We run winter activity sites where guests drive small radio-controlled vehicles over snow courses, and we build and repair the fleet in our own workshop.
We want a tracked radio-controlled snow carrier with a cab and an open load bed.

1. Volume and cost: ten a year, at about 1,200 dollars each in parts and materials. No tooling that takes years to pay back.
2. Size and mass: no more than 380 mm long, 230 mm wide and 150 mm high, to fit our transport boxes. No more than 1.3 kg with battery and without load.
3. Load: 0.3 kg in the bed, on a clear flat floor of at least 120 x 90 mm.
4. Driving: at least 0.35 m/s on the level, up a 30 degree snow slope with full load, and able to turn on the spot.
5. Soft snow: mean ground pressure of no more than 2 kPa with full load.
6. Running time: 0.7 hours a charge at a mean draw of 12 W, from the 7.4 V packs that our chargers take. Staff must be able to change the pack without tools.
7. Weather: snow and melt water, -10 to +5 °C. The electrics stay dry, and water that gets in elsewhere runs out.
8. Abuse: a hand leaning on the bed with 100 N, a landing with 50 N on any one road wheel, and a stalled drive, all without damage.
9. Repair: a broken track is mended at the course with hand tools and spares that we can make.
10. Control: it takes our 2.4 GHz four-channel receivers (22 x 35 x 11 mm), stops when the signal is lost, and has a main switch that is reached from outside.
11. Looks: a mountain-rescue carrier, with a red cab, dark windows and a white cross on each side that does not rub off.

The designer's answer:

## What the snow and the guests ask

I size for the heaviest case allowed: 1.3 kg plus 0.3 kg, or 15.7 N. Lengths run back from the idler axle (x), up from the ground (z) and out from the centre plane (y).

- **Climb.** The slope takes 15.7 x sin 30° = 7.9 N. Snow and track drag, assumed at 0.2 of the load on the slope, add 2.7 N.
- **Ground pressure.** The end road wheels stand 148 mm apart. Links cover about 85% of the track's outline, so 2 kPa needs tracks at least 31 mm wide. I take 38 mm, which gives 1.6 kPa.
- **Abuse.** 100 N on the bed, 50 N on one wheel, and the motor's stall torque.

## Two tracks, two motors, one narrow body

| Choice | Taken | Rejected | Why it loses |
|---|---|---|---|
| Steering | one motor a track | one motor, differential and brakes | a braked track becomes the pivot, so it cannot turn on the spot |
| Track | pinned links | moulded belt | needs a mould for twenty belts a year, and a tear scraps the belt |
| Motor position | across, end to end | lengthwise | needs a right-angle gear pair on each side |
| Sprocket support | own bearings | motor shaft | 30 N at 24.5 mm from the gearbox face loads its bush |
| Pack access | whole lid | hatch in the bed | adds a second seal and breaks up the load floor |

Each motor is 55 mm long with its tags. The two gearbox faces stand 118 mm apart, which leaves 8 mm between the tags. The body is 112 mm wide; with a track on each side the vehicle measures 205 mm.

## A track that can be mended

Each track has 29 centre pads, 22 mm wide, joined at both edges by connectors. Pin spacing is 13 mm across a pad and 7.4 mm across a connector, so one stride is 20.4 mm. The sprocket's two toothed discs push on the connectors, while the pads pass between the discs with 1 mm a side.

The pins are 1.7 mm stainless steel. A stalled motor puts 15 N on each end of a pin. With the load at the connector's middle, 4.15 mm from the pad, that is 15 x 4.15 / 0.48 = 130 MPa in bending, where 304 yields at 205 MPa or more. Nylon filament of 1.75 mm would save 60 g, but its 118 MPa is too much for nylon unless the pins settle onto the edges of their holes, which I can't count on.

Most pins are knurled at both ends, so that neither connector slides off. Two closing pins in each track are knurled at one end only, and push out with a drift. The idler has 11 mm of travel; a worn track can lose one stride once it has used up 10.2 mm.

## Torque without bending the gearbox

Six strides make 122.4 mm a turn, an effective radius of 19.5 mm. The climb needs 10.6 N x 19.5 mm / 2 = 0.10 N m a side. The 34:1 gearmotor is rated at 0.15 N m and stalls at 0.6 N m. At 200 rpm it gives 0.41 m/s.

At stall, on the sprocket's 19.8 mm pitch radius, the track pulls 0.6 / 0.0198 = 30 N. An aluminium spindle reaches into the sprocket's drum, and its outer bearing is centred 0.5 mm from the track's middle. The motor's shaft floats in a D socket in the hardened axle, so it gives torque only. The idler uses the same wheel, axle and spindle.

## Wheels that follow the ground

Four wheels a side trail on 23.5 mm arms, with 20° of bump and 5° of rebound. Springs are 0.55 N/mm at the front two stations and 1.6 N/mm under the bed.

A 50 N landing acts 11.5 mm outside the arm. The 3.99 mm wheel pin sees 50 x 11.5 / 6.24 = 92 MPa, under half of the 200 MPa or so at which 303 yields. Two rollers a side carry the upper run.

## A dry bay behind a wet bow

The idler sliders need slots in the hull's walls, so the bow gets wet and has a drain. A bulkhead at x 98 closes off the bay behind. Foam 2 mm thick in a 1.4 mm groove is squeezed 30% under the bed. An O-ring round each gearbox is squeezed 20%.

Pack, board and receiver lie in this bay, and no lead leaves it or runs to the lid. The pack feeds an XT30 plug, a 7.5 A fuse and a sealed rocker switch in the stern. Motor leads run along the middle, clear of the nuts in the walls.

## Made ten at a time

Printing needs no tooling, which serves the cost aim. PETG is tougher in the cold than PLA. Metal is kept for axles, spindles, sleeves, hubs, spacers, springs, the tracks' pins and most threads.

| Pieces | Material | Process | What it asks of the shape |
|---|---|---|---|
| Hull, bed, cab | PETG | printed; hull's gearbox seats milled | flat sealing faces, 45° brackets |
| Panes, crosses | PETG | printed | constant thickness |
| Pads, connectors | PETG | printed, drilled | pull along the layers |
| Sprocket halves | PETG | printed disc down | a seam in the drum |
| Mounts, wheels, rollers | PETG | printed, seats milled | cutter access to seats |
| Arms | PETG | printed, reamed | two parallel bores |
| Sliders, clamp plates, perches, posts | PETG | printed | a flat face to print on |
| Track pins | stainless 304 | turned, knurled | thin shank, two thick ends |
| Closing pins | stainless 304 | turned, knurled | thin shank, thick end |
| Sprocket axles | stainless 420 | turned, milled, hardened, ground | grinding relief |
| Wheel axles, pivot sleeves | stainless 303 | turned | plain diameters |
| Spindles | aluminium 6061-T6 | turned, anodised | masked seats |
| Hubs, spacers | brass C360 | turned | hexagon bar size for the hubs |
| Springs | stainless 304 | coiled | two spigots |
| Gasket | foam | cut | closed frame |
| Driver board | FR4 | etched, populated | four screw holes |

Gearmotors, sealed ball bearings, pack, receiver, switch, plugs and screws are bought.

## Building and opening it

1. Finish the hull's seats, then set its inserts and switch.
2. Bond the bearings; fit perches, wheel stations and rollers.
3. Push in each motor with its mount and spindle from outside.
4. Fit the clamp plates and sliders, then lock on the sprockets and idlers. A driver through the slider holds the idler's axle meanwhile.
5. Pin the tracks on the bench, close them on the vehicle and tension them.
6. Fit the electrics, then lower cab and bed as one lid and tighten four thumb screws.

To change the pack, staff undo the thumb screws, lift the lid, open the strap and unplug.

## Check against the brief

| Need | Verdict |
|---|---|
| Ten a year, 1,200 dollars | not costed; printing, one wheel design for drive and idler, and bought motors serve it; a priced parts list is due before release |
| Size | met: 336 x 205 x 130 mm |
| Mass | to be tested: estimate 1.26 kg, only 0.04 kg under the limit |
| Load floor | met: 138 x 102 mm between the thumb screws |
| 0.3 kg load | to be tested with the climb |
| Speed | met at 6 V: 0.41 m/s, or 0.39 if 200 rpm is the unloaded speed, against 0.35; to be tested on a nearly empty pack |
| Climb | torque met, 0.10 of 0.15 N m; grip and tipping to be tested: the pads must hold 7.9 / 13.6 = 0.58 of the load on the slope, and up to 10.6 / 13.6 = 0.78 with the snow's drag, or get deeper treads |
| Turn on the spot | met by separately driven tracks; effort in deep snow to be tested |
| Ground pressure | met: 1.6 kPa mean |
| 0.7 h at 12 W | to be tested cold: 7.4 V x 1.3 Ah = 9.6 Wh, against 8.4 Wh; that takes 87% of the charge, more than such packs usually give at -10 °C, so a larger or insulated pack must be worked out |
| Pack change | met without tools; whether the chargers take its XT30 and balance plugs must be asked |
| Wet and cold | missed with the lid off in snow, see below; else to be tested |
| 100 N on the bed | to be tested: a 100 mm strip of a 2.6 mm floor would see about 24 MPa and bend about 9 mm, onto leads 1.9 mm below; a crushed pack lead can start a fire. The floor is therefore 5 mm thick, for 55 g more: it sees 24 x (2.6 / 5)² = 6.5 MPa and bends 9 x (2.6 / 5)³ = 1.3 mm, clear of the leads |
| 50 N on a wheel | pin met; printed arm and perch to be tested |
| Stalled drive | to be tested: by the sum above the steel pins see 130 MPa, against a yield of 205 MPa or more; their strength and their grip on the connectors are untried; cutting off the motor's 6 V x 3.2 A = 19 W of heat rests on unwritten firmware and a PTC, whose trip time must be worked out |
| Track repair | to be tested: closing pins open it by hand, but a link elsewhere must be pressed off its pins; that needs a hand press, not designed yet, and the workshop must say whether it can print links and turn pins |
| Receiver, outside switch | met: 22 x 35 x 11 mm on the bulkhead, rocker in the stern |
| Stop on signal loss | to be tested; it rests on firmware still to be written |
| Looks | met; the crosses are sunk 0.4 mm |

Weak spots, all still open:

- **Load far back.** The bed's middle is at x 186 and the last axle at x 194. On a 30° climb the load's weight acts behind that axle. The common centre of mass of vehicle and load must be worked out; if that acts behind it too, the bed must move forward.
- **Upper run.** I estimate up to 2.8 mm of sag on the climb, out of 3.45 mm above the perches; the steel pins make the track a fifth heavier than nylon ones would. A hard bump on several wheels could make the track brush one. Lower perches or a third roller must rule that out.
- **Open bay.** Changing the pack, or slackening a track to mend it, exposes the electrics to falling snow. The lid must come off only under a roof or, at the course, a tarpaulin, with the snow brushed off the vehicle first. The sites haven't agreed to that yet; if they can't keep to it, the bay needs an inner cover.

design.py (build123d, millimetres) builds the pieces and their assembly, and ends with product, the parts list, where each made piece names the folder of its shop programs. Part 1 of 2:

FILE: design.py
"""Radio-controlled tracked snow carrier. X runs from the idler axle to the rear, the left side faces -Y.
Pieces on the hull's sides are built about a Z axis that points outward; a size that ends in _Y is a distance from the centre plane."""

import functools
import math
from bisect import bisect
from itertools import accumulate

from build123d import *


LEFT, RIGHT = -1, 1
SIDES = {"left": LEFT, "right": RIGHT}
UP = (Align.CENTER, Align.CENTER, Align.MIN)
DOWN = (Align.CENTER, Align.CENTER, Align.MAX)

# Fasteners and fits
M3, M3_CLEAR, M3_HEAD_CLEAR = 3, 3.4, 6.2
NUT_AF, NUT_H, LOCKNUT_H, NUT_PLAY, NUT_POCKET = 5.5, 2.4, 4, 0.3, 2
INSERT_D, INSERT_L, INSERT_HOLE = 4, 6, 7.5
M25, M25_CLEAR, M25_NUT_AF = 2.5, 2.7, 5
WASHER_T = 0.5
CLIP_GROOVE_D, CLIP_D, CLIP_T, CLIP_SLOT = 3.2, 7, 0.6, 0.7  # DIN 6799 size 3.2, and the width of its groove
LEAD_IN, PLAY, GLUE, BOND, PRESS = 0.4, 0.2, 0.1, 0.05, 0.02
BEARING, SMALL_BEARING, RACE_D = (4, 9, 4), (3, 7, 3), 5.6  # sizes 684 and 683, and the inner ring of the first

# Body
HALF_W, WALL, FLOOR = 56, 3, 2
BOW_X, STERN_X, BELLY_Z, DECK_Z, RIM_Z, ROOF_Z = -13.5, 274.5, 22, 62.5, 85, 130
SLANT, BAND_X, BAND_L = 21.4, 66.5, 31  # the band leans forward; BAND_X is its front edge on the deck
NOSE = [(71, ROOF_Z), (41, 128.3), (5, 122.5), (-24, 110.3), (-44.5, 94.7), (-57, 78.7), (-61.6, 63), (-54.4, 46.3), (-33, 31.3), (BOW_X, 25.5)]
TAIL = [(267.7, RIM_Z), (272.8, 71.5), (STERN_X, DECK_Z), (269, 46), (255, 33), (238, 26), (208, BELLY_Z)]  # from the rim down to the belly
KEEL_X = 16  # the bow runs into the flat belly here
BED_FLOOR, BED_ROOT, BACK_WALL = 5, 2, 2  # the floor, which must not bend onto the leads under a hand, the chamfer at the foot of the sides, and the band's back
SCUPPER, SCUPPER_Y = (8, 3), 25
LEDGE_W, LEDGE_T, LIP_W, LIP_H, LIP_END = 6.5, 2.5, 1.6, 2, 80  # the hull's rim
BULKHEAD_X, BULKHEAD_T = 98, 2  # behind it the hull is sealed; before it, melt from the sliders' slots runs to the drain
GASKET_W, GASKET_T, GASKET_GROOVE, GASKET_EDGE = 3, 2, 1.4, 1.8  # squeezed 30%
BED_SCREW_XS, BED_SCREW_Y = (108, 258), 40  # with room for fingers round them
BED_SCREWS = [(x, side * BED_SCREW_Y) for x in BED_SCREW_XS for side in (LEFT, RIGHT)]
THUMB_HEAD, THUMB_COLLAR, THUMB_L = (12, 2.5), (6, 5), 10  # DIN 464 M3
BOSS_D = 9
CAB_SCREW_Y, CAB_SCREWS_UP, CAB_BOSS, CAB_BOSS_L = 47.5, (14, 52), 11, 9
PLUG_HOLE, PLUG_D, PLUG_T, BARB = 7, 9, 1, 0.3  # the driver's ways to the cab's screws, and the plugs that shut them
DRAIN_X, DRAIN_D = 30, 3

# Glazing: a window in the nose runs from one length along the outline to another, measured from the back of the roof
WINDOW_HALF_W, WINDOW_R, BEVEL = 43, 9, 1.6
WINDSCREEN, CHIN_WINDOW = (49, 147), (178, 211)
SIDE_WINDOW = [(-43.2, 75), (43, 75), (27.3, 114.2), (-11, 102.4)]  # three corners, and a point on the arch
SIDE_WINDOW_R = 4.6
PANE_T, PANE_LAP = 1.2, 3.5
CROSS_X, CROSS_Z, CROSS_SPAN, CROSS_BAR, CROSS_T, CROSS_POCKET = 66.2, 104.4, 17, 5, 1.2, 1.6

# Track: pads joined at both edges by connectors
PADS = 29
PAD_PITCH, CONNECTOR_PITCH = 13, 7.4
TRACK_Y, TRACK_W, PAD_W, LINK_PLAY, LINK_R, WAIST_R = 83.5, 38, 22, 0.3, 3.5, 8
CONNECTOR_W = (TRACK_W - PAD_W) / 2 - LINK_PLAY
PIN_D, PIN_POINT, PIN_HOLE, PIN_FREE, PIN_MOUTH_D, PIN_SUNK = 1.7, 0.4, 1.75, 2, 2.4, 1  # the holes are the connectors' and the pads'
CLOSING_PINS = (0, 2)  # either opens the track; both let out one stride of a worn one
KNURL_D, KNURL_L, KNURL_LEAD = PIN_HOLE + PRESS, 6, 0.2  # the only part of a pin that is thicker than the connectors' holes
PAD_HOLES = PAD_PITCH - 0.2  # under tension the pins lie at the outer sides of their holes, a full pitch apart
SCOOP_R, SCOOP_DEPTH, SCOOP_W = 7.3, 2.1, 18
STRIDE = PAD_PITCH + CONNECTOR_PITCH
SAG = 0.65  # a dip in the track is this much deeper than the wheel in it, since the links are straight
LINK_BEND = 40
KNEE_R, KNEE_LEAD = 10, 7  # the bends at the foot of the ramps; the front one hangs further from its wheel
LUG_L, LUG_W, LUG_H, LUG_CREST = 7.5, 5, 2.3, (5.5, 0.8)

# Sprockets
WHEELBASE, AXLE_Z, TEETH = 229.5, 42.5, 6
PITCH_R = math.sqrt(PAD_PITCH**2 + CONNECTOR_PITCH**2 + 2 * PAD_PITCH * CONNECTOR_PITCH * math.cos(math.pi / TEETH)) / (2 * math.sin(math.pi / TEETH))
TIP_R, SPROCKET_W, DISC_T, DISC_CHAMFER, FLANK_CHAMFER, DRUM_D, SEAM = 22.3, 35, 5.5, 0.8, 1.2, 21.5, 14
SPROCKET_Y = TRACK_Y - SPROCKET_W / 2
RECESS_D, RECESS_DEPTH, CENTRE_HOLE, CENTRE_DEPTH, BOLT_R, BOLT_MOUTH_D = 22.2, 2.8, 4.4, 3.2, 8.5, 2.5
BOLT_D, BOLT_L, BOLT_CLEAR, BOLT_PILOT = 2.2, 19, 2.7, 1.75  # the screws only clamp the halves
DOWEL_D, DOWEL_L, DOWEL_R, DOWEL_ANGLE = 2.4, 2, 8.2, 135  # two pegs: one locates the halves in a hole, the other clocks them in a radial slot
DOWEL_FLOAT = 0.35  # the slot runs so far past its peg, and is open to the bore
DRUM_SLOT_W, DRUM_SLOT_ANGLE, DRUM_SLOT_Z = 4, 225, 4  # melt leaves the drum here
DRUM_BORE, DRUM_BORE_L, KEY_ANGLE, KEY_Z, KEY_HOLE = 12, 21, 45, 24.5, 3.2  # room for the spindle, and the set screw's place
HUB_AF, HUB_FROM, HUB_TO, HUB_NOSE, HUB_CHAMFER, SET_SCREW_L = 10, 20.5, 28, 0.5, 1, 8
SHAFT_D, JOURNAL_D, SHAFT_FLAT = 4, 3.99, 1.5

# Drive: a 25 mm gearmotor with its standard face
MOTOR_Y, GEARBOX_D, GEARBOX_L, CAN_D, CAN_L = 59, 25, 21, 24.4, 31
MOTOR_BOSS_D, MOTOR_BOSS_L, MOTOR_HOLES, MOTOR_THREAD_L, MOTOR_SHAFT_L, MOTOR_FLAT_L = 7, 2.5, 17, 5, 12, 8
TAG_SPAN, TAG_L = 17, 3
MOUNT_D, MOUNT_T, EAR_R, EAR_D, EAR_ANGLE, EAR_T = 28.4, 6, 19, 9.4, 45, 4.4
CORD, GLAND_D, GLAND_L, GLAND_MOUTH = 1.5, 27.4, 2.2, (0.3, 0.5)  # the O-ring round the gearbox, squeezed 20% in its milled gland
GLAND_PAD, GLAND_PAD_L = 2, 32
GEARBOX_BORE = GEARBOX_D + 2 * BOND

# Spindle: it reaches into the drum of each sprocket, and its outer bearing lies under the middle of the track
SPINDLE_Y = HALF_W + MOUNT_T
SPINDLE_L = SPROCKET_Y + HUB_FROM - HUB_NOSE - SPINDLE_Y
SPINDLE_D, SPINDLE_FLANGE_D, SPINDLE_FLANGE_T, SPINDLE_PILOT_L, SPINDLE_CHAMFER = 11, 24, 2.5, 2, 0.2
SPINDLE_SEAT, SPINDLE_BORE, SPINDLE_SHOULDER_D, SPINDLE_STACK = 9.02, 9.2, 7.8, 12
AXLE_L, AXLE_FLAT_L, AXLE_HEAD_D, AXLE_HEAD_L, AXLE_COLLAR, RELIEF_D, RELIEF_L = 19.5, 6.5, 7, 8.5, 0.5, 3.6, 0.9
SOCKET_PLAY, SOCKET_L, SOCKET_CORNER, SOCKET_MOUTH_D = 0.1, 6, 1, 5  # the motor's shaft floats in the axle's head, and gives it torque only

# Idler slider
TRAVEL = 11  # forward from where a new track is taut; it takes up more than one stride
SLIDER_D, SLIDER_TAIL_D, CLAMPS, SLIDER_TOE, SLIDER_RELIEF, SLIDER_NUT_POCKET = 26, 10, (19, 28), -2, 0.5, 3.4
TONGUE, TONGUE_W, TONGUE_H = (12, CLAMPS[1]), 6.8, 2.6
AXLE_WAY = 4.5  # from inside the hull, a 4 mm screwdriver holds the axle by its socket and up to its bearing while the idler is locked on
PLATE_T, PLATE_H, PLATE_X, PLATE_HEAD = 7, 12, (7, 33), (9.2, 14)
DRAW_UP, DRAW_NUT_X, DRAW_L = 9.5, 10, 30  # the screw that draws the slider toward the bow

# Road wheels and return rollers
WHEEL_D, WHEEL_W, WHEEL_GROOVE, DISH_D, WHEEL_BORE, WHEEL_HUB_D = 26.5, 14, 7, 18.8, 13.4, 13
WHEEL_XS = [46 + 49.3 * k for k in range(4)]
WHEEL_Z = 2 * LINK_R + WHEEL_D / 2
ROLLER_D, ROLLER_W, ROLLER_GROOVE, ROLLER_BORE, ROLLER_XS = 16.5, 19, 6, 10, (72, 164.5)
ROLLER_Z = AXLE_Z + PITCH_R - LINK_R - ROLLER_D / 2
GROOVE_ROOT, RIM_CHAMFER = 1.4, 1
WHEEL_SPACER, ROLLER_SPACER = (RACE_D, 4.1, 1.2), (4.5, 3.1, 1.5)  # outside, bore and length
WHEEL_STACK = 2 * BEARING[2] + WHEEL_SPACER[2]
ROLLER_STACK = 2 * SMALL_BEARING[2] + ROLLER_SPACER[2]
SHOULDER = 0.6  # of a seat, on the outer ring only
WHEEL_AXLE_HEAD, WHEEL_AXLE_TAIL = 1.2, 1
POST_D, PILOT_D, PILOT_L, POST_PAD = 9, 6.4, 1.5, 7

# Suspension
ARM_L, ARM_DROOP, ARM_W, ARM_T, ARM_Y, ARM_CHAMFER, ARM_PLAY = 23.5, 20, 10, 7, 72, 0.8, 0.3
BUMP, REBOUND = 20, 5  # degrees
WHEEL_Y, ROLLER_Y = ARM_Y + WHEEL_SPACER[2], ARM_Y + WASHER_T + ROLLER_SPACER[2]  # the inner ends of their hubs
WHEEL_AXLE_GRIP = WHEEL_STACK + WHEEL_SPACER[2] + ARM_T  # from the head to the clip's groove
ARM_DX, ARM_DZ = ARM_L * math.cos(math.radians(ARM_DROOP)), ARM_L * math.sin(math.radians(ARM_DROOP))
PIVOT_XS, PIVOT_Z = [x - ARM_DX for x in WHEEL_XS], WHEEL_Z + ARM_DZ
SLEEVE_D, SLEEVE_BORE, SLEEVE_L, SLEEVE_CHAMFER, FLANGE_D, FLANGE_T, PIVOT_BORE = 4.7, 3.1, 14, 0.3, 12, 1.5, 4.8
PEG_RS, PEG_ANGLE, PEG_D, PEG_DEPTH = (9, 11), -4, 5, 2.5  # the oblong peg that stops the rebound
WALL_PAD, PIVOT_PAD_L, PIVOT_PAD_TOP, CORBEL_W = 4, 22.5, 35.5, 9  # inside the walls, clear of the clamp plates
PERCH_DX, PERCH_Z, PERCH_LEAN, PERCH_W, PERCH_L, PERCH_KEY = 15.8, 50.3, 8, 10, 9.2, 6
SPIGOT_D, SPIGOT_L = 7.6, 4
SPRING_D, SPRING_FITTED = 9.4, 13.3
# Wire, active coils and free length: 0.55 N/mm under the cab, 1.6 N/mm under the bed, where the load lies and the track lifts the last wheel
FRONT_SPRING, REAR_SPRING, FRONT_STATIONS = (0.6, 3, 16), (0.8, 3.5, 15.2), 2

# Electrics, all in the sealed bay
PACK, PACK_X, PLINTH_H, STRAP_W, STRAP_T = (35, 72, 15), 132, 4, 8, 1.2  # a 2S 1300 mAh pack
PACK_PLAY, CRADLE_Y, CRADLE_FLARE = 1.25, 28, 1.2  # such packs come up to 2 mm larger
PACK_Z = BELLY_Z + FLOOR + PLINTH_H
BOARD, BOARD_X, BOARD_R, BOARD_HOLE_D, STANDOFF_H = (58, 70, 1.6), 184.5, 3, 3.2, 8
BOARD_Z = BELLY_Z + FLOOR + STANDOFF_H
BOARD_HOLES = [(x * (BOARD[0] / 2 - 4.5), y * (BOARD[1] / 2 - 4.5)) for x in (-1, 1) for y in (-1, 1)]
SWITCH_CUTOUT, SWITCH_NICHE, SWITCH_X, SWITCH_Z = (19.2, 12.9), (25, 19), 262, 48  # the KCD1 rocker cut-out, in a niche in the stern
SWITCH_BODY, SWITCH_TAGS, SWITCH_TAG_L = (19, 12.7, 11), 7, 6
RECEIVER, RECEIVER_Z = (22, 35, 11), 41
LEAD_D, MOTOR_LEAD_D, LEAD_BEND = 2.2, 1.7, 3.2  # bends have a radius of so many diameters
# Poles, pitch, hole in the board, length, width, height of the socket, and of the plug above it
CONNECTORS = {"XT30": (2, 5, 1.8, 10.2, 5.2, 8, 7), "VH": (2, 3.96, 1.7, 7.9, 8.5, 9.4, 7), "XH": (4, 2.5, 0.95, 12.4, 5.8, 7, 3), "Balance": (3, 2.5, 0.95, 9.9, 5.8, 7, 3)}
SOCKETS = {"pack": ("XT30", -10, -28), "switch": ("VH", -21, -2), "left motor": ("VH", 23.5, -14), "right motor": ("VH", 23.5, 14),
           "receiver": ("XH", -23, 16), "balance": ("Balance", -23, -16)}


def polar(r, angle):
    return r * math.cos(math.radians(angle)), r * math.sin(math.radians(angle))


def on_side(side, x, y, z, turn=0):
    """A place on one side, Z outward; turn is counter-clockwise as seen from the left."""
    return Plane((x, side * y, z), x_dir=(1, 0, 0), z_dir=(0, side, 0)).location * Rot(0, 0, -side * turn)


def slant(back=0):
    """The joint of cab and band, or a plane that far behind it: X across, Y up the slope, Z to the rear."""
    run, rise = polar(1, SLANT)
    return Plane((BAND_X + back, 0, DECK_Z), x_dir=(0, 1, 0), z_dir=(run, 0, rise))


def across(sketch, half, mode=Mode.ADD):
    """Extrudes a side view through the centre plane."""
    extrude(Plane.XZ * sketch, half, both=True, mode=mode)


def both_sides(sketch, start, end, mode=Mode.ADD):
    """Extrudes a side view between two distances from the centre plane, left and right."""
    for side in (LEFT, RIGHT):
        extrude(Plane.XZ.offset(-side * start) * sketch, abs(end - start), dir=(0, side * (end - start), 0), mode=mode)


def circles(d, places):
    with BuildSketch() as sketch:
        with Locations(*places):
            Circle(d / 2)
    return sketch.sketch


def turned(profile):
    """Revolves a list of (radius, z) about Z."""
    with BuildPart() as part:
        with BuildSketch(Plane.XZ):
            Polygon(*profile, align=None)
        revolve(axis=Axis.Z)
    return part.part


def bore(place, d, depth, mouth=LEAD_IN):
    """Cuts a flat-bottomed hole with a lead-in, down from a place."""
    add(place * turned([(0, 0), (0, -depth), (d / 2, -depth), (d / 2, -mouth), (d / 2 + mouth, 0)]), mode=Mode.SUBTRACT)


def nut_pocket(af=NUT_AF, turn=30):
    with BuildSketch() as sketch:
        RegularPolygon((af + NUT_PLAY) / 2, 6, major_radius=False, rotation=turn)
    return sketch.sketch


# ---------------------------------------------------------------- body

@functools.cache
def outline(name):
    """The side outline of the nose or the tail, from its top down."""
    if name == "nose":
        return Edge.make_spline([Vector(p) for p in NOSE])
    return Edge.make_spline([Vector(p) for p in TAIL], [Vector(polar(1, SLANT - 90)), Vector(-1, 0)])


def under_skin(name, length, depth):
    """The point that lies a depth under the outline, a length along it."""
    edge = outline(name)
    share = min(max(length / edge.length, 0), 1)
    way = edge.tangent_at(share)
    return edge.position_at(share) + way * (length - share * edge.length) + way.rotate(Axis.Z, 90 if name == "nose" else -90) * depth


def skin(name, depth, start=0, end=None, steps=24):
    end = outline(name).length if end is None else end
    return [under_skin(name, start + (end - start) * k / steps, depth) for k in range(steps + 1)]


def nose_section(depth=0):
    """The side view of cab and band, or of the room a depth inside them, run on to the rear."""
    points, back = skin("nose", depth, -2, outline("nose").length + 2), BAND_X + 2 * BAND_L
    with BuildSketch() as sketch:
        with BuildLine():
            Spline(*points)
            Polyline(points[-1], (back, points[-1].Y), (back, points[0].Y), points[0])
        make_face()
    return sketch.sketch


def tail_section(depth=0, low=None, high=None):
    """The side view of hull and bed, or of the room a depth inside them, between two heights."""
    points, bow = skin("tail", depth, -2), NOSE[-1][1] + depth
    low, high = low or BELLY_Z - 1, high or RIM_Z + 1
    with BuildSketch() as sketch:
        with BuildLine():
            Spline(*points)
            Line(points[-1], (KEEL_X, BELLY_Z + depth))
            TangentArc((KEEL_X, BELLY_Z + depth), (BOW_X, bow), tangent=(-1, 0))
            Polyline((BOW_X, bow), (BOW_X, points[0].Y), points[0])
        make_face()
        with Locations((BOW_X - 1, low)):
            Rectangle(STERN_X - BOW_X + 2, high - low, align=Align.MIN, mode=Mode.INTERSECT)
    return sketch.sketch


def nose_window(span):
    """The opening of a window in the nose: square to the skin, with a bevelled edge."""
    corners = [(span[1] - WINDOW_R, 1, 0), (span[0] + WINDOW_R, 1, 90), (span[0] + WINDOW_R, -1, 180), (span[1] - WINDOW_R, -1, 270)]

    def ring(depth, grown):
        def curve(flat):
            return Edge.make_spline([Vector((p := under_skin("nose", s, depth)).X, y, p.Y) for s, y in flat])

        arcs = [[(s + u, side * (WINDOW_HALF_W - WINDOW_R) + v) for u, v in (polar(WINDOW_R + grown, first + a) for a in range(0, 91, 15))] for s, side, first in corners]
        edges = []
        for arc, following in zip(arcs, arcs[1:] + arcs[:1]):
            (s0, y0), (s1, y1) = arc[-1], following[0]
            edges += [curve(arc), curve([(s0 + (s1 - s0) * k / 12, y0 + (y1 - y0) * k / 12) for k in range(13)])]
        return Wire(edges)

    outer, inner = (under_skin("nose", sum(span) / 2, depth) for depth in (-150, 35))
    return Solid.make_loft([Vertex(outer.X, 0, outer.Y), ring(-1, BEVEL + 1), ring(BEVEL, 0), ring(WALL + 1, 0), Vertex(inner.X, 0, inner.Y)], ruled=True)


def side_window(grown=0):
    front, back, top, arch = SIDE_WINDOW
    with BuildSketch() as sketch:
        with BuildLine():
            Polyline(front, back, top)
            ThreePointArc(top, arch, front)
        make_face()
        fillet(sketch.vertices(), SIDE_WINDOW_R)
        if grown:
            offset(amount=grown)
    return sketch.sketch


def cross_outline(grown=0):
    """A cross about the origin, whose upright leans with the band."""
    a, b, lean = CROSS_BAR / 2 + grown, CROSS_SPAN / 2 + grown, math.tan(math.radians(SLANT))
    corners = [(b, -a), (b, a), (a, a), (a, b), (-a, b), (-a, a)]
    with BuildSketch() as sketch:
        Polygon(*[(way * (x - z * lean), way * z) for way in (1, -1) for x, z in corners], align=None)
    return sketch.sketch


def rim_ring(edge, width):
    """The plan of a strip round the rim of the sealed bay, an edge inside its outer faces."""
    with BuildSketch() as sketch:
        for inset, mode in ((edge, Mode.ADD), (edge + width, Mode.SUBTRACT)):
            with Locations(((BULKHEAD_X + STERN_X) / 2, 0)):
                Rectangle(STERN_X - BULKHEAD_X - 2 * inset, 2 * (HALF_W - inset), mode=mode)
    return sketch.sketch


CAB_SCREWS = [slant().location * Pos(side * CAB_SCREW_Y, up) for up in CAB_SCREWS_UP for side in (LEFT, RIGHT)]
PLUGS = [place * Pos(0, 0, polar(BAND_L, SLANT)[0]) for place in CAB_SCREWS]
TENSION_SCREWS = [Plane((BOW_X, side * (HALF_W - WALL - PLATE_T / 2), AXLE_Z + DRAW_UP), x_dir=(0, 1, 0), z_dir=(1, 0, 0)).location for side in (LEFT, RIGHT)]
SWITCH = Plane((SWITCH_X, 0, SWITCH_Z), x_dir=(0, 1, 0), z_dir=(1, 0, 0)).location
EARS = [(WHEELBASE + x, AXLE_Z + z) for x, z in (polar(EAR_R, EAR_ANGLE), polar(-EAR_R, EAR_ANGLE))]
PIVOTS = [(x, PIVOT_Z) for x in PIVOT_XS]
PERCHES = [(x + PERCH_DX, PERCH_Z) for x in PIVOT_XS]
POSTS = [(x, ROLLER_Z) for x in ROLLER_XS]
HULL_INSERTS = [*(Pos(x, y, DECK_Z) for x, y in BED_SCREWS), *(Pos(BOARD_X + x, y, BOARD_Z) for x, y in BOARD_HOLES),
                *(on_side(side, x, HALF_W, z) for side in (LEFT, RIGHT) for x, z in EARS)]
NUT_Y, POST_NUT_Y = (HALF_W - WALL - pad + NUT_POCKET for pad in (WALL_PAD, POST_PAD))  # the floors of the nut pockets in the hull


def corbel(x, tip, width, top, foot):
    """A bracket on the inside of a wall, out to y = tip, that runs back into the wall at 45 degrees under its foot."""
    wall = math.copysign(HALF_W - WALL, tip)
    with BuildPart() as bracket:
        with BuildSketch(Plane.YZ.offset(x)):
            Polygon((wall, top), (tip, top), (tip, foot), (wall, foot - abs(wall - tip)), align=None)
        extrude(amount=width / 2, both=True)
    return bracket.part


def make_hull():
    inside, floor_z = HALF_W - WALL, BELLY_Z + FLOOR
    pad_y, post_y = inside - WALL_PAD, inside - POST_PAD
    ledge_z, ledge_y = DECK_Z - LEDGE_T, HALF_W - LEDGE_W
    with BuildPart() as room:
        across(tail_section(FLOOR, high=ledge_z), inside)
        with BuildSketch(Plane.YZ.offset(BOW_X + WALL)):
            Polygon((-inside, 0), (inside, 0), (inside, ledge_z - inside + ledge_y), (ledge_y, ledge_z), (-ledge_y, ledge_z), (-inside, ledge_z - inside + ledge_y), align=None)
        extrude(amount=STERN_X - BOW_X, mode=Mode.INTERSECT)
        split(bisect_by=Plane((STERN_X - LEDGE_W, 0, ledge_z), z_dir=(-1, 0, -1)))
        with Locations((BOW_X + WALL, 0, ledge_z)):
            Box(STERN_X - LEDGE_W - BOW_X - WALL, 2 * ledge_y, LEDGE_T, align=(Align.MIN, Align.CENTER, Align.MIN))

        # The bulkhead, with a ledge like the walls'
        with BuildSketch(mode=Mode.PRIVATE) as bulkhead:
            with Locations((BULKHEAD_X, 0)):
                Polygon((0, 0), (BULKHEAD_T, 0), (BULKHEAD_T, ledge_z - LEDGE_W + BULKHEAD_T), (LEDGE_W, ledge_z), (LEDGE_W, DECK_Z), (0, DECK_Z), align=None)
        across(bulkhead.sketch, inside, Mode.SUBTRACT)

        # Pads on the walls for the pivots, perches, roller posts, gearboxes and motor mounts
        with BuildSketch(mode=Mode.PRIVATE) as pads:
            with Locations(*[(x - FLANGE_D / 2, BELLY_Z) for x in PIVOT_XS]):
                Rectangle(PIVOT_PAD_L, PIVOT_PAD_TOP - BELLY_Z, align=Align.MIN)
        both_sides(pads.sketch, inside, pad_y, Mode.SUBTRACT)
        for places, tip in ((PERCHES, pad_y), (POSTS, post_y)):
            add([corbel(x, side * tip, CORBEL_W, ledge_z, z - CORBEL_W / 2) for x, z in places for side in (LEFT, RIGHT)], mode=Mode.SUBTRACT)
        with Locations(*[(WHEELBASE, side * (inside - GLAND_PAD / 2), ledge_z) for side in (LEFT, RIGHT)]):
            Box(GLAND_PAD_L, GLAND_PAD, ledge_z - BELLY_Z, align=DOWN, mode=Mode.SUBTRACT)
        with BuildSketch(mode=Mode.PRIVATE) as ears:
            add(circles(BOSS_D, EARS))
            for ear, way in zip(EARS, (Align.MIN, Align.MAX)):
                with Locations(ear):
                    Rectangle(BOSS_D, BOSS_D, align=(Align.CENTER, way))
        both_sides(ears.sketch, inside, HALF_W - INSERT_HOLE - 1.5, Mode.SUBTRACT)

        # Posts for the bed, of which the front ones grow from the bulkhead and the rear ones from the floor, and for the board
        front, rear, foot = BED_SCREW_XS[0] + BOSS_D / 2, BED_SCREW_XS[1] - BOSS_D / 2, DECK_Z - INSERT_HOLE
        with BuildSketch(mode=Mode.PRIVATE) as posts:
            Polygon((BULKHEAD_X, foot - front + BULKHEAD_X), (front, foot), (front, DECK_Z), (BULKHEAD_X, DECK_Z), align=None)
            with Locations((rear, BELLY_Z)):
                Rectangle(STERN_X - rear, DECK_Z - BELLY_Z, align=Align.MIN)
        both_sides(posts.sketch, BED_SCREW_Y - BOSS_D / 2, BED_SCREW_Y + BOSS_D / 2, Mode.SUBTRACT)
        with Locations(*[(BOARD_X + x, y, floor_z) for x, y in BOARD_HOLES]):
            Cylinder(BOSS_D / 2 - 0.5, STANDOFF_H, align=UP, mode=Mode.SUBTRACT)

        # The pack's cradle: a plinth with a tunnel for the strap, and at each end a ledge with a flared fence
        seat = PACK[0] + 2 * PACK_PLAY, PACK[1] + 2 * PACK_PLAY
        with Locations((PACK_X, 0, floor_z)):
            Box(PACK[0], STRAP_W + 4 * FLOOR, PLINTH_H, align=UP, mode=Mode.SUBTRACT)
            Box(PACK[0], STRAP_W + 1, PLINTH_H - FLOOR, align=UP)
        with BuildPart(mode=Mode.SUBTRACT):
            with Locations((PACK_X, 0, floor_z)):
                Box(seat[0] + 2 * FLOOR, seat[1] + 2 * FLOOR, 2 * PLINTH_H, align=UP)
                Box(seat[0] + 2 * FLOOR, 2 * CRADLE_Y, 2 * PLINTH_H, align=UP, mode=Mode.SUBTRACT)
            with BuildSketch(Plane((PACK_X, 0, PACK_Z))):
                Rectangle(*seat)
            extrude(amount=PLINTH_H, mode=Mode.SUBTRACT)
            with BuildSketch(Plane((PACK_X, 0, PACK_Z + PLINTH_H))):
                Rectangle(seat[0] + 2 * CRADLE_FLARE, seat[1] + 2 * CRADLE_FLARE)
            extrude(amount=-CRADLE_FLARE, taper=45, mode=Mode.SUBTRACT)

        # The walls of the switch's niche
        with Locations(SWITCH * Pos(0, 0, -FLOOR)):
            Box(SWITCH_NICHE[0] + 2 * FLOOR, SWITCH_NICHE[1] + 2 * LEDGE_T, STERN_X - SWITCH_X, align=UP, mode=Mode.SUBTRACT)

    with BuildPart() as hull:
        across(tail_section(high=DECK_Z), HALF_W)
        add(room.part, mode=Mode.SUBTRACT)
        with Locations(SWITCH):
            Box(*SWITCH_NICHE, STERN_X - SWITCH_X, align=UP, mode=Mode.SUBTRACT)
            Box(*SWITCH_CUTOUT, FLOOR, align=DOWN, mode=Mode.SUBTRACT)

        # Lips that locate cab and band, and the gasket's groove
        with Locations(*[(BOW_X + WALL, side * (inside - PLAY - LIP_W / 2), DECK_Z) for side in (LEFT, RIGHT)]):
            Box(LIP_END - BOW_X - WALL, LIP_W, LIP_H, align=(Align.MIN, Align.CENTER, Align.MIN))
        extrude(Plane.XY.offset(DECK_Z) * rim_ring(GASKET_EDGE - LEAD_IN, GASKET_W + 2 * LEAD_IN), -GASKET_GROOVE, mode=Mode.SUBTRACT)

        # Through both walls: screws, and the slots whose ends stop the idler sliders
        with BuildSketch(mode=Mode.PRIVATE) as holes:
            add([circles(M3_CLEAR, PIVOTS + POSTS), circles(M25_CLEAR, PERCHES)])
            with Locations(((sum(TONGUE) - TRAVEL) / 2, AXLE_Z)):
                SlotCenterToCenter(TONGUE[1] - TONGUE[0] + TRAVEL, TONGUE_W + 2 * PLAY)
        both_sides(holes.sketch, HALF_W, post_y, Mode.SUBTRACT)
        for places, floor_y, af in ((PIVOTS, NUT_Y, NUT_AF), (POSTS, POST_NUT_Y, NUT_AF), (PERCHES, NUT_Y, M25_NUT_AF)):
            with BuildSketch(mode=Mode.PRIVATE) as nuts:
                with Locations(*places):
                    add(nut_pocket(af))
            both_sides(nuts.sketch, floor_y, floor_y - NUT_POCKET, Mode.SUBTRACT)

        # The bore that centres each gearbox, and the O-ring's gland with its lead-in
        r, gland, through = GEARBOX_BORE / 2, GLAND_D / 2, WALL + GLAND_PAD
        motor_hole = turned([(0, 0), (0, -through), (r, -through), (r, -GLAND_L), (gland, -GLAND_L), (gland, -GLAND_MOUTH[1]), (gland + GLAND_MOUTH[0], 0)])
        add([on_side(side, WHEELBASE, HALF_W, AXLE_Z) * motor_hole for side in (LEFT, RIGHT)], mode=Mode.SUBTRACT)

        # Pockets outside: keys of the perches, pilots of the posts, and the room in which the arms' pegs swing
        with BuildSketch(mode=Mode.PRIVATE) as keys:
            with Locations(*PERCHES):
                Rectangle(PERCH_KEY + PLAY, PERCH_KEY + PLAY, rotation=PERCH_LEAN)
            add(circles(PILOT_D + PLAY, POSTS))
        both_sides(keys.sketch, HALF_W, HALF_W - PILOT_L - PLAY, Mode.SUBTRACT)
        with BuildSketch(mode=Mode.PRIVATE) as swings:
            with Locations(*PIVOTS):
                Polygon(*[Vector(r, LEAD_IN).rotate(Axis.Z, PEG_ANGLE - REBOUND) for r in PEG_RS], polar(PEG_RS[1], PEG_ANGLE + BUMP / 2),
                        *[polar(r, PEG_ANGLE + BUMP) for r in PEG_RS[::-1]], align=None)
            offset(amount=PEG_D / 2 + LEAD_IN)
        both_sides(swings.sketch, HALF_W, HALF_W - PEG_DEPTH - LEAD_IN, Mode.SUBTRACT)

        # Holes for inserts, the tension screws and the drain
        for place in HULL_INSERTS:
            bore(place, INSERT_D, INSERT_HOLE)
        with Locations(*TENSION_SCREWS):
            Cylinder(M3_CLEAR / 2, WALL, align=UP, mode=Mode.SUBTRACT)
        with Locations((DRAIN_X, 0, BELLY_Z)):
            Cylinder(DRAIN_D / 2, 3 * FLOOR, mode=Mode.SUBTRACT)
    return hull.part


def make_cab():
    """The face that meets the band is z = 0, and the nose points to -Z."""
    with BuildPart() as cab:
        across(nose_section(), HALF_W)
        across(nose_section(WALL), HALF_W - WALL, Mode.SUBTRACT)

        # Bosses for the screws from the band
        with Locations(*CAB_SCREWS):
            Box(CAB_BOSS + 1, CAB_BOSS, CAB_BOSS_L, align=DOWN)

        # Cut off at the band, and notched round the hull's bow
        split(bisect_by=slant(), keep=Keep.BOTTOM)
        with Locations((BOW_X - GLUE, 0, DECK_Z + GLUE)):
            Box(STERN_X, 2 * HALF_W, DECK_Z, align=(Align.MIN, Align.CENTER, Align.MAX), mode=Mode.SUBTRACT)

        # Windows
        add([nose_window(WINDSCREEN), nose_window(CHIN_WINDOW)], mode=Mode.SUBTRACT)
        both_sides(side_window(), HALF_W, HALF_W - WALL, Mode.SUBTRACT)
        for side in (LEFT, RIGHT):
            loft([Plane.XZ.offset(side * (HALF_W - depth)) * side_window(BEVEL - depth) for depth in (-1, BEVEL)], ruled=True, mode=Mode.SUBTRACT)

        for place in CAB_SCREWS:
            bore(place, INSERT_D, INSERT_HOLE)
    with BuildPart() as on_its_face:
        add(slant().location.inverse() * cab.part)
    return on_its_face.part


def make_bed():
    """The load bed, which is the hull's lid, in one with the band that closes the cab."""
    back_wall, floor_z, inside = BAND_L - BACK_WALL / math.cos(math.radians(SLANT)), DECK_Z + BED_FLOOR, HALF_W - WALL
    with BuildPart() as band:
        across(nose_section(), HALF_W)
        split(bisect_by=slant(BAND_L), keep=Keep.BOTTOM)
        with BuildPart(mode=Mode.SUBTRACT):
            across(nose_section(WALL), HALF_W - WALL)
            split(bisect_by=slant(back_wall), keep=Keep.BOTTOM)
        with Locations(*CAB_SCREWS):
            Box(CAB_BOSS + 1, CAB_BOSS, WALL + 1, align=UP)
        split(bisect_by=slant(), keep=Keep.TOP)
        split(bisect_by=Plane.XY.offset(DECK_Z), keep=Keep.TOP)
    with BuildPart() as bed:
        across(tail_section(low=DECK_Z, high=RIM_Z), HALF_W)
        with BuildPart(mode=Mode.SUBTRACT) as room:
            across(tail_section(WALL, low=floor_z), inside)
            chamfer(room.faces().sort_by(Axis.Z)[0].edges().filter_by(Axis.X), BED_ROOT)
        split(bisect_by=slant(BAND_L), keep=Keep.TOP)
        add(band.part)

        # Pockets for the crosses
        both_sides(Pos(CROSS_X, CROSS_Z) * cross_outline(GLUE), HALF_W, HALF_W - CROSS_POCKET, Mode.SUBTRACT)

        # Scuppers, screw holes, and the driver's way to the cab's screws
        with Locations(*[(STERN_X, side * SCUPPER_Y, floor_z) for side in (LEFT, RIGHT)]):
            Box(4 * WALL, *SCUPPER, align=UP, mode=Mode.SUBTRACT)
        with Locations(*[(x, y, DECK_Z) for x, y in BED_SCREWS]):
            Cylinder(M3_CLEAR / 2, BED_FLOOR, align=UP, mode=Mode.SUBTRACT)
        with Locations(*CAB_SCREWS):
            Cylinder(M3_CLEAR / 2, WALL + 1, align=UP, mode=Mode.SUBTRACT)
            with Locations((0, 0, WALL + 1)):
                Cylinder(PLUG_HOLE / 2, BAND_L, align=UP, mode=Mode.SUBTRACT)
    return bed.part


def chord(span):
    """In the side view, the frame whose X axis runs from end to end of a pane in the nose."""
    start, end = (under_skin("nose", length, WALL) for length in span)
    return Plane(start, x_dir=end - start, z_dir=(0, 0, 1))


def nose_pane(span):
    """A pane that follows the inside of the nose, centred on z = 0."""
    outer, inner = ([chord(span).to_local_coords(p) for p in skin("nose", WALL + GLUE + depth, span[0] - PANE_LAP, span[1] + PANE_LAP)] for depth in (0, PANE_T))
    with BuildPart() as pane:
        with BuildSketch():
            with BuildLine():
                Spline(*outer)
                Line(outer[-1], inner[-1])
                Spline(*inner[::-1])
                Line(inner[0], outer[0])
            make_face()
        extrude(amount=WINDOW_HALF_W + PANE_LAP, both=True)
    return pane.part


def make_windscreen():
    return nose_pane(WINDSCREEN)


def make_chin_pane():
    return nose_pane(CHIN_WINDOW)


def make_side_pane():
    with BuildPart() as pane:
        extrude(side_window(PANE_LAP), PANE_T / 2, both=True)
    return pane.part


def make_cross():
    with BuildPart() as cross:
        extrude(cross_outline(), CROSS_T / 2, both=True)
    return cross.part


def make_gasket():
    with BuildPart() as gasket:
        extrude(rim_ring(GASKET_EDGE, GASKET_W), GASKET_T)
    return gasket.part


# ---------------------------------------------------------------- track

WAIST_Y = math.sqrt((LINK_R + WAIST_R) ** 2 - (CONNECTOR_PITCH / 2) ** 2)  # the centre of a connector's waist


def make_track_pad():
    """Pins along Z; the tread faces +Y, the guide lug -Y."""
    with BuildPart() as pad:
        with BuildSketch():
            SlotCenterToCenter(PAD_PITCH, 2 * LINK_R)
        extrude(amount=PAD_W / 2, both=True)
        chamfer(pad.faces().filter_by(Axis.Z).edges(), LEAD_IN)
        ends = SCOOP_W / 2 + 1
        run_out = SCOOP_DEPTH + 1
        scoop = turned([(0, -ends), (SCOOP_R - run_out, -ends), (SCOOP_R, run_out - ends), (SCOOP_R, ends - run_out), (SCOOP_R - run_out, ends), (0, ends)])
        add(Pos(0, LINK_R - SCOOP_DEPTH + SCOOP_R) * scoop, mode=Mode.SUBTRACT)
        with BuildSketch(Plane.XZ.offset(LINK_R)):
            Rectangle(LUG_L, LUG_W)
        with BuildSketch(Plane.XZ.offset(LINK_R + LUG_H)):
            Rectangle(*LUG_CREST)
        loft(ruled=True)
        for x in (-PAD_HOLES / 2, PAD_HOLES / 2):
            for end in (0, 180):
                bore(Rot(end, 0, 0) * Pos(x, 0, PAD_W / 2), PIN_FREE, PAD_W / 2)
    return pad.part


def make_track_connector():
    """Its outer face is at z = CONNECTOR_W."""
    x, share = CONNECTOR_PITCH / 2, LINK_R / (LINK_R + WAIST_R)
    u, v = x * (1 - share), WAIST_Y * share
    with BuildPart() as connector:
        with BuildSketch():
            with BuildLine():
                for way in (1, -1):
                    ThreePointArc((way * u, -way * v), (way * (x + LINK_R), 0), (way * u, way * v))
                    ThreePointArc((way * u, way * v), (0, way * (WAIST_Y - WAIST_R)), (-way * u, way * v))
            make_face()
        extrude(amount=CONNECTOR_W)
        chamfer(connector.faces().filter_by(Axis.Z).edges(), LEAD_IN)
        r, mouth, seat = PIN_HOLE / 2, PIN_MOUTH_D / 2, CONNECTOR_W - PIN_SUNK
        with GridLocations(CONNECTOR_PITCH, 0, 2, 1):
            add(turned([(0, 0), (r + LEAD_IN, 0), (r, LEAD_IN), (r, seat - mouth + r), (mouth, seat), (mouth, CONNECTOR_W), (0, CONNECTOR_W)]), mode=Mode.SUBTRACT)
    return connector.part


def make_track_pin():
    """Stainless wire: a straight knurl on each end bites into the connector there, and the pad turns on the shank between them"""
    r, knurl, c = PIN_D / 2, KNURL_D / 2, PIN_POINT
    end = TRACK_W / 2 - PIN_SUNK
    step = end - KNURL_L
    half = [(r, step), (knurl, step + KNURL_LEAD), (knurl, end - c), (knurl - c, end), (0, end)]
    return turned([*((x, -z) for x, z in half[::-1]), *half])


def make_closing_pin():
    """Stainless wire: its shank slips through both connectors and the pad, and a straight knurl on its +Z end bites into the outer connector; a drift on its nose pushes it out"""
    r, knurl, c = PIN_D / 2, KNURL_D / 2, PIN_POINT
    end = TRACK_W / 2 - PIN_SUNK
    step = end - KNURL_L
    return turned([(0, -end), (r - c, -end), (r, c - end), (r, step), (knurl, step + KNURL_LEAD), (knurl, end - c), (knurl - c, end), (0, end)])


def track_line(slack, dips):
    """The line of the pins, clockwise round both sprockets, the knees and any dips (x, z, radius): points, and the length up to each."""
    bends = [(0, AXLE_Z, PITCH_R), (WHEELBASE, AXLE_Z, PITCH_R), *dips]
    bends += [(x, LINK_R + KNEE_R, KNEE_R) for x in (WHEEL_XS[0] - KNEE_LEAD - slack, WHEEL_XS[-1] + slack)]
    points = [(0, AXLE_Z + PITCH_R)]
    for k in range(720):
        u, v = polar(1, 89.9 - k / 2)
        x, z, r = max(bends, key=lambda bend: bend[0] * u + bend[1] * v + bend[2])
        points.append((x + r * u, z + r * v))
    points.append(points[0])
    return points, [0, *accumulate(map(math.dist, points, points[1:]))]


@functools.cache
def track_pins(run=0, dips=()):
    """The pins of a closed track that has run so far forward."""
    low, high = -KNEE_R, 2 * KNEE_R
    for _ in range(22):
        points, lengths = track_line(slack := (low + high) / 2, dips)

        def point(s):
            k = bisect(lengths, s := s % lengths[-1]) - 1
            share = (s - lengths[k]) / (lengths[k + 1] - lengths[k])
            return tuple(a + (b - a) * share for a, b in zip(points[k], points[k + 1]))

        s = start = WHEELBASE // STRIDE * STRIDE - CONNECTOR_PITCH / 2 - run
        pins = []
        for pitch in (CONNECTOR_PITCH, PAD_PITCH) * PADS:
            pins.append(point(s))
            s += pitch
            for _ in range(4):
                s += pitch - math.dist(pins[-1], point(s))
        low, high = (slack, high) if s - start > lengths[-1] else (low, slack)
    return pins


def links(pins):
    """The middle (x, z) and the slope of each link, connectors and pads in turn."""
    return [((a[0] + b[0]) / 2, (a[1] + b[1]) / 2, math.degrees(math.atan2(b[1] - a[1], b[0] - a[0]))) for a, b in zip(pins, pins[1:] + pins[:1])]


def wheel_centre(k, lift):
    """Road wheel k, with its arm raised by lift degrees."""
    dx, dz = polar(ARM_L, lift - ARM_DROOP)
    return PIVOT_XS[k] + dx, PIVOT_Z + dz


def wheel_gap(pins, k, lift):
    """The gap between road wheel k and the nearest pad."""
    x, z = wheel_centre(k, lift)
    gaps = []
    for cx, cz, slope in links(pins)[1::2]:
        u, v = polar(1, slope)
        gaps.append(math.hypot(max(abs((x - cx) * u + (z - cz) * v) - PAD_PITCH / 2, 0), (z - cz) * u - (x - cx) * v))
    return min(gaps) - LINK_R - WHEEL_D / 2


def sprocket_turn(pins, x):
    """The angle of the sprocket at x that takes the connector nearest its end of the track."""
    cx, cz, _ = max(links(pins)[::2], key=lambda link: link[0] if x else -link[0])
    return math.degrees(math.atan2(cz - AXLE_Z, cx - x)) % (360 / TEETH) - 180 / TEETH


# ---------------------------------------------------------------- sprockets and drive

def toothed_disc():
    """Round-tipped teeth, with a seat for one connector between each two."""
    seat, step = LINK_R + PLAY, 360 / TEETH
    pin = Vector(math.sqrt(PITCH_R**2 - (PAD_PITCH / 2) ** 2), PAD_PITCH / 2)
    half = pin.Y - seat
    waist = Vector(polar(math.sqrt(PITCH_R**2 - (CONNECTOR_PITCH / 2) ** 2) - WAIST_Y, step / 2))
    root = pin + (waist - pin).normalized() * seat
    crest = waist + Vector(polar(WAIST_R - PLAY, step / 2))
    with BuildSketch() as sketch:
        with BuildLine():
            for k in range(TEETH):
                def at(x, y, tooth=k):
                    return Vector(x, y).rotate(Axis.Z, tooth * step)

                RadiusArc(at(root.X, -root.Y), at(pin.X, -half), seat)
                Line(at(pin.X, -half), at(TIP_R - half, -half))
                ThreePointArc(at(TIP_R - half, -half), at(TIP_R, 0), at(TIP_R - half, half))
                Line(at(TIP_R - half, half), at(pin.X, half))
                RadiusArc(at(pin.X, half), at(root.X, root.Y), seat)
                ThreePointArc(at(root.X, root.Y), at(crest.X, crest.Y), at(root.X, -root.Y, k + 1))
        make_face()
    return sketch.sketch


def tapered(big, small, length):
    """The outline round a circle at the origin and a smaller one on +X."""
    angle = math.degrees(math.acos((big - small) / 2 / length))
    (x0, y0), (x1, y1) = polar(big / 2, angle), polar(small / 2, angle)
    with BuildSketch() as sketch:
        with BuildLine():
            ThreePointArc((x0, y0), (-big / 2, 0), (x0, -y0))
            Line((x0, -y0), (length + x1, -y1))
            ThreePointArc((length + x1, -y1), (length + small / 2, 0), (length + x1, y1))
            Line((length + x1, y1), (x0, y0))
        make_face()
    return sketch.sketch


def make_sprocket_inner():
    r = DRUM_D / 2
    with BuildPart() as half:
        extrude(toothed_disc(), DISC_T)
        chamfer(half.faces().sort_by(Axis.Z)[0].edges(), DISC_CHAMFER)
        chamfer(half.faces().sort_by(Axis.Z)[-1].edges(), FLANK_CHAMFER)
        add(turned([(0, DISC_T), (r + DISC_CHAMFER, DISC_T), (r, DISC_T + DISC_CHAMFER), (r, SEAM - PLAY), (r - PLAY, SEAM), (0, SEAM)]))
        bore(Rot(180, 0, 0), RECESS_D, RECESS_DEPTH, DISC_CHAMFER)
        bore(Pos(0, 0, RECESS_DEPTH) * Rot(180, 0, 0), DRUM_BORE, SEAM, PLAY)
        with Locations(Rot(0, 0, DRUM_SLOT_ANGLE) * Pos(0, 0, DRUM_SLOT_Z)):
            Box(DRUM_D, DRUM_SLOT_W, SEAM, align=(Align.MIN, Align.CENTER, Align.MIN), mode=Mode.SUBTRACT)
        with PolarLocations(BOLT_R, 4):
            Cylinder(BOLT_CLEAR / 2, SEAM, align=UP, mode=Mode.SUBTRACT)
        dowel = DOWEL_D / 2
        with Locations((0, 0, SEAM)), PolarLocations(DOWEL_R, 2, DOWEL_ANGLE):
            add(turned([(0, 0), (dowel, 0), (dowel, DOWEL_L - LEAD_IN), (dowel - LEAD_IN, DOWEL_L), (0, DOWEL_L)]))
    return half.part

def make_sprocket_outer():
    """Built where it lies on the inner half."""
    r, back, floor = DRUM_D / 2, SPROCKET_W - DISC_T, SPROCKET_W - RECESS_DEPTH
    with BuildPart() as half:
        extrude(Plane.XY.offset(back) * toothed_disc(), DISC_T)
        chamfer(half.faces().sort_by(Axis.Z)[-1].edges(), DISC_CHAMFER)
        chamfer(half.faces().sort_by(Axis.Z)[0].edges(), FLANK_CHAMFER)
        add(turned([(0, SEAM), (r - PLAY, SEAM), (r, SEAM + PLAY), (r, back - DISC_CHAMFER), (r + DISC_CHAMFER, back), (0, back)]))
        bore(Pos(0, 0, SPROCKET_W), RECESS_D, RECESS_DEPTH, DISC_CHAMFER)
        bore(Pos(0, 0, floor), CENTRE_HOLE, CENTRE_DEPTH, DISC_CHAMFER)
        with Locations((0, 0, floor)), PolarLocations(BOLT_R, 4):
            CounterBoreHole(BOLT_PILOT / 2, BOLT_MOUTH_D / 2, DISC_T)

        # Room for the spindle, the hub's pocket, the set screw's hole, and the pegs' hole and slot
        bore(Pos(0, 0, SEAM) * Rot(180, 0, 0), DRUM_BORE, DRUM_BORE_L - SEAM)
        with BuildSketch(Plane.XY.offset(DRUM_BORE_L)):
            RegularPolygon(HUB_AF / 2 + GLUE, 6, major_radius=False, rotation=KEY_ANGLE + 30)
        extrude(amount=HUB_TO + GLUE - DRUM_BORE_L, mode=Mode.SUBTRACT)
        with Locations(Rot(0, 0, KEY_ANGLE) * Pos(0, 0, KEY_Z) * Rot(0, 90, 0)):
            Cylinder(KEY_HOLE / 2, DRUM_D, align=UP, mode=Mode.SUBTRACT)
        with BuildSketch(Plane.XY.offset(SEAM)):
            with Locations(polar(DOWEL_R, DOWEL_ANGLE)):
                Circle((DOWEL_D + PLAY) / 2)
            SlotCenterPoint(polar(-DRUM_BORE / 2, DOWEL_ANGLE), polar(-DOWEL_R - DOWEL_FLOAT, DOWEL_ANGLE), DOWEL_D + PLAY)
        extrude(amount=DOWEL_L + LEAD_IN, mode=Mode.SUBTRACT)
    return half.part


def make_hub():
    """Hexagon bar, bored for the axle, with a nose that meets the bearing's inner ring; built where it lies in the sprocket, the set screw from +X"""
    corner, r, tip = HUB_AF / math.sqrt(3), SHAFT_D / 2, HUB_FROM - HUB_NOSE
    with BuildPart() as hub:
        with BuildSketch(Plane.XY.offset(tip)):
            RegularPolygon(HUB_AF / 2, 6, major_radius=False, rotation=30)
        extrude(amount=HUB_TO - tip)
        add(turned([(r + LEAD_IN, tip), (RACE_D / 2, tip), (RACE_D / 2, HUB_FROM), (corner + 1, HUB_FROM), (corner + 1, HUB_TO - HUB_CHAMFER - 1),
                    (corner - HUB_CHAMFER, HUB_TO), (r, HUB_TO), (r, tip + LEAD_IN)]), mode=Mode.INTERSECT)
        with Locations(Plane((0, 0, KEY_Z), z_dir=(1, 0, 0))):
            Cylinder(M3 / 2, HUB_AF, align=UP, mode=Mode.SUBTRACT)
    return hub.part


def make_motor_mount():
    """A cup on a lozenge, whose ears are low enough for the track to pass; z = 0 lies on the hull."""
    with BuildPart() as mount:
        extrude(tapered(MOUNT_D, EAR_D, EAR_R), EAR_T)
        mirror(about=Plane.YZ)
        Cylinder(MOUNT_D / 2, MOUNT_T, align=UP)
        chamfer(mount.faces().sort_by(Axis.Z)[-1].edges(), LEAD_IN)
        bore(Rot(180, 0, 0), GEARBOX_D + BOND, MOTOR_Y - HALF_W)
        bore(Pos(0, 0, MOUNT_T), SPINDLE_D + BOND, MOUNT_T)
        with GridLocations(MOTOR_HOLES, 0, 2, 1), Locations((0, 0, MOUNT_T)):
            Hole(M3_CLEAR / 2)
        with GridLocations(2 * EAR_R, 0, 2, 1):
            Cylinder(M3_CLEAR / 2, EAR_T, align=UP, mode=Mode.SUBTRACT)
    return mount.part


def ring(outer, inner, length):
    with BuildPart() as part:
        Cylinder(outer / 2, length, align=UP)
        Cylinder(inner / 2, length, align=UP, mode=Mode.SUBTRACT)
    return part.part


def make_spindle():
    """z = 0 is the flange's seat, and its holes are those of the gearbox's face"""
    r, flange, c, seat, width = SPINDLE_D / 2, SPINDLE_FLANGE_D / 2, SPINDLE_CHAMFER, SPINDLE_SEAT / 2, BEARING[2]
    back, inner, mouth = -SPINDLE_PILOT_L, SPINDLE_L - SPINDLE_STACK, SPINDLE_BORE / 2
    with BuildPart() as spindle:
        add(turned([(mouth + c, back), (r - c, back), (r, back + c), (r, 0), (flange, 0), (flange, SPINDLE_FLANGE_T - c), (flange - c, SPINDLE_FLANGE_T), (r, SPINDLE_FLANGE_T),
                    (r, SPINDLE_L - c), (r - c, SPINDLE_L), (SPINDLE_SHOULDER_D / 2, SPINDLE_L), (SPINDLE_SHOULDER_D / 2, inner + width),
                    (seat, inner + width), (seat, inner), (mouth, inner - LEAD_IN), (mouth, back + c)]))
        bore(Pos(0, 0, SPINDLE_L), SPINDLE_SEAT, width, 0.3)
        with GridLocations(MOTOR_HOLES, 0, 2, 1):
            Cylinder(M3_CLEAR / 2, SPINDLE_FLANGE_T, align=UP, mode=Mode.SUBTRACT)
    return spindle.part


def make_gearmotor():
    """The face is at z = 0: a 7 mm boss and two M3 holes 17 apart."""
    back = -GEARBOX_L - CAN_L
    with BuildPart() as motor:
        add(turned([(0, back - 1.5), (3.2, back - 1.5), (3.2, back), (CAN_D / 2 - 1, back), (CAN_D / 2, back + 1), (CAN_D / 2, -GEARBOX_L), (GEARBOX_D / 2, -GEARBOX_L),
                    (GEARBOX_D / 2, -LEAD_IN), (GEARBOX_D / 2 - LEAD_IN, 0), (MOTOR_BOSS_D / 2, 0), (MOTOR_BOSS_D / 2, MOTOR_BOSS_L),
                    (SHAFT_D / 2 + 0.02, MOTOR_BOSS_L), (SHAFT_D / 2 + 0.02, -8), (0, -8)]))
        with GridLocations(MOTOR_HOLES, 0, 2, 1):
            Cylinder(M3 / 2, MOTOR_THREAD_L, align=DOWN, mode=Mode.SUBTRACT)
        with Locations((0, 0, back)), GridLocations(0, TAG_SPAN, 1, 2):
            Box(2, 0.5, TAG_L, align=DOWN)
    return motor.part


def flatted_shaft(head, end, flat):
    """Head is the profile up to the journal."""
    r = JOURNAL_D / 2
    with BuildPart() as shaft:
        add(turned([*head, (r, head[-1][1]), (r, end - LEAD_IN), (r - LEAD_IN, end), (0, end)]))
        with Locations((SHAFT_FLAT, 0, end)):
            Box(SHAFT_D, SHAFT_D, flat, align=(Align.MIN, Align.CENTER, Align.MAX), mode=Mode.SUBTRACT)
    return shaft.part


def make_motor_shaft():
    return flatted_shaft([(0, -7.9)], MOTOR_SHAFT_L, MOTOR_FLAT_L)


def socket_outline():
    """The D of the motor's 4 mm shaft, with play, and with the corners that an end mill leaves."""
    with BuildSketch() as sketch:
        Circle(SHAFT_D / 2 + SOCKET_PLAY)
        with Locations((SHAFT_FLAT + SOCKET_PLAY, 0)):
            Rectangle(SHAFT_D, SHAFT_D, align=(Align.MIN, Align.CENTER), mode=Mode.SUBTRACT)
        fillet(sketch.vertices().filter_by(lambda v: abs(v.Y) > 1), SOCKET_CORNER)
    return sketch.sketch


def make_sprocket_axle():
    """Hardened; z = 0 is the collar that meets the inner bearing, with a relief for the grinding wheel. The idlers take the same axle"""
    r, collar, relief, back = AXLE_HEAD_D / 2, RACE_D / 2, RELIEF_D / 2, -AXLE_HEAD_L
    with BuildPart() as axle:
        add(flatted_shaft([(0, back), (r, back), (r, -AXLE_COLLAR), (collar, -AXLE_COLLAR), (collar, 0), (relief, 0), (relief, RELIEF_L)], AXLE_L, AXLE_FLAT_L))
        extrude(Plane.XY.offset(back) * socket_outline(), SOCKET_L, mode=Mode.SUBTRACT)
        with Locations((0, 0, back)):
            Cone(SOCKET_MOUTH_D / 2, 0, SOCKET_MOUTH_D / 2, align=UP, mode=Mode.SUBTRACT)
    return axle.part


def make_idler_slider():
    """It carries a spindle on the outside of the wall, z = 0, and its tongue runs in the wall's slot; its toe stands clear of the cab"""
    with BuildPart() as slider:
        extrude(tapered(SLIDER_D, SLIDER_TAIL_D, CLAMPS[1]), MOUNT_T)
        chamfer(slider.faces().sort_by(Axis.Z)[-1].edges(), LEAD_IN)
        with BuildSketch():
            with Locations((sum(TONGUE) / 2, 0)):
                SlotCenterToCenter(TONGUE[1] - TONGUE[0], TONGUE_W)
        extrude(amount=-TONGUE_H)
        chamfer(slider.faces().sort_by(Axis.Z)[0].edges(), LEAD_IN)
        with Locations((SLIDER_TOE, 0)):
            Box(SLIDER_D, SLIDER_D, SLIDER_RELIEF, align=(Align.MAX, Align.CENTER, Align.MIN), mode=Mode.SUBTRACT)
        bore(Pos(0, 0, MOUNT_T), SPINDLE_D + PLAY, SPINDLE_PILOT_L + PLAY)
        Cylinder(AXLE_WAY / 2, MOUNT_T, align=UP, mode=Mode.SUBTRACT)
        with BuildSketch():
            with GridLocations(0, MOTOR_HOLES, 1, 2):
                add(nut_pocket(turn=0))
        extrude(amount=SLIDER_NUT_POCKET, mode=Mode.SUBTRACT)
        with Locations(*[(x, 0, MOUNT_T) for x in CLAMPS], *[(0, way * MOTOR_HOLES / 2, MOUNT_T) for way in (-1, 1)]):
            Hole(M3_CLEAR / 2)
    return slider.part


def make_clamp_plate():
    """The slider's screws draw it against the inside of the wall, and its head holds the tension screw's nut; it is alike on both faces"""
    with BuildPart() as plate:
        with BuildSketch():
            with Locations((PLATE_X[0], -PLATE_H / 2)):
                Rectangle(PLATE_X[1] - PLATE_X[0], PLATE_H, align=Align.MIN)
                Rectangle(PLATE_HEAD[0], PLATE_H / 2 + PLATE_HEAD[1], align=Align.MIN)
        extrude(amount=PLATE_T / 2, both=True)
        fillet(plate.edges().filter_by(Axis.Z), 1)
        with Locations((DRAW_NUT_X, DRAW_UP)):
            Box(LOCKNUT_H + PLAY, NUT_AF + NUT_PLAY, PLATE_T, align=(Align.MIN, Align.CENTER, Align.CENTER), mode=Mode.SUBTRACT)
            Cylinder(M3_CLEAR / 2, 2 * PLATE_HEAD[0], rotation=(0, 90, 0), mode=Mode.SUBTRACT)
        for x in CLAMPS:
            for face in (0, 180):
                bore(Rot(face, 0, 0) * Pos(x, 0, PLATE_T / 2), INSERT_D, PLATE_T / 2)
    return plate.part


# ---------------------------------------------------------------- suspension

def wheel_body(d, width, groove, hub, hub_y, bearing, stack, hollow):
    """A grooved wheel whose hub starts at z = 0, with a seat for a bearing at each end of the hub; hollow is the dish, from the face inward.
    The seats are so deep that only the inner rings are clamped."""
    r, middle, c, shoulder = d / 2, TRACK_Y - hub_y, RIM_CHAMFER, bearing[1] / 2 - SHOULDER
    back, face, depth = middle - width / 2, middle + width / 2, (groove - GROOVE_ROOT) / 2 + PLAY
    rim = [(r - c, back), (r, back + c), (r, middle - groove / 2), (r - depth, middle - GROOVE_ROOT / 2),
           (r - depth, middle + GROOVE_ROOT / 2), (r, middle + groove / 2), (r, face - c), (r - c, face)]
    with BuildPart() as wheel:
        dish = [(x, face - z) for x, z in hollow] + [(hollow[-1][0], stack), (shoulder, stack)]
        add(turned([(shoulder, 0), *([(hub / 2, 0), (hub / 2, back)] if back else []), *rim, *dish]))
        for mouth in (Pos(0, 0, stack), Rot(180, 0, 0)):
            bore(mouth, bearing[1] + BOND, bearing[2] + GLUE, 0.3)
    return wheel.part


def make_road_wheel():
    return wheel_body(WHEEL_D, WHEEL_W, WHEEL_GROOVE, WHEEL_HUB_D, WHEEL_Y, BEARING, WHEEL_STACK, [(DISH_D / 2, 0), (WHEEL_BORE / 2, (DISH_D - WHEEL_BORE) / 2)])


def make_return_roller():
    return wheel_body(ROLLER_D, ROLLER_W, ROLLER_GROOVE, ROLLER_D, ROLLER_Y, SMALL_BEARING, ROLLER_STACK, [(ROLLER_BORE / 2 + 0.6, 0), (ROLLER_BORE / 2, 0.6)])


def make_wheel_axle():
    """A plain pin, pressed into its arm and held by a clip behind it; z = 0 is under the head"""
    r, groove, neck = JOURNAL_D / 2, CLIP_GROOVE_D / 2, -WHEEL_AXLE_GRIP - CLIP_SLOT
    end = neck - WHEEL_AXLE_TAIL
    return turned([(0, end), (r - LEAD_IN, end), (r, end + LEAD_IN), (r, neck), (groove, neck), (groove, -WHEEL_AXLE_GRIP), (r, -WHEEL_AXLE_GRIP),
                   (r, 0), (RACE_D / 2, 0), (RACE_D / 2, WHEEL_AXLE_HEAD), (0, WHEEL_AXLE_HEAD)])
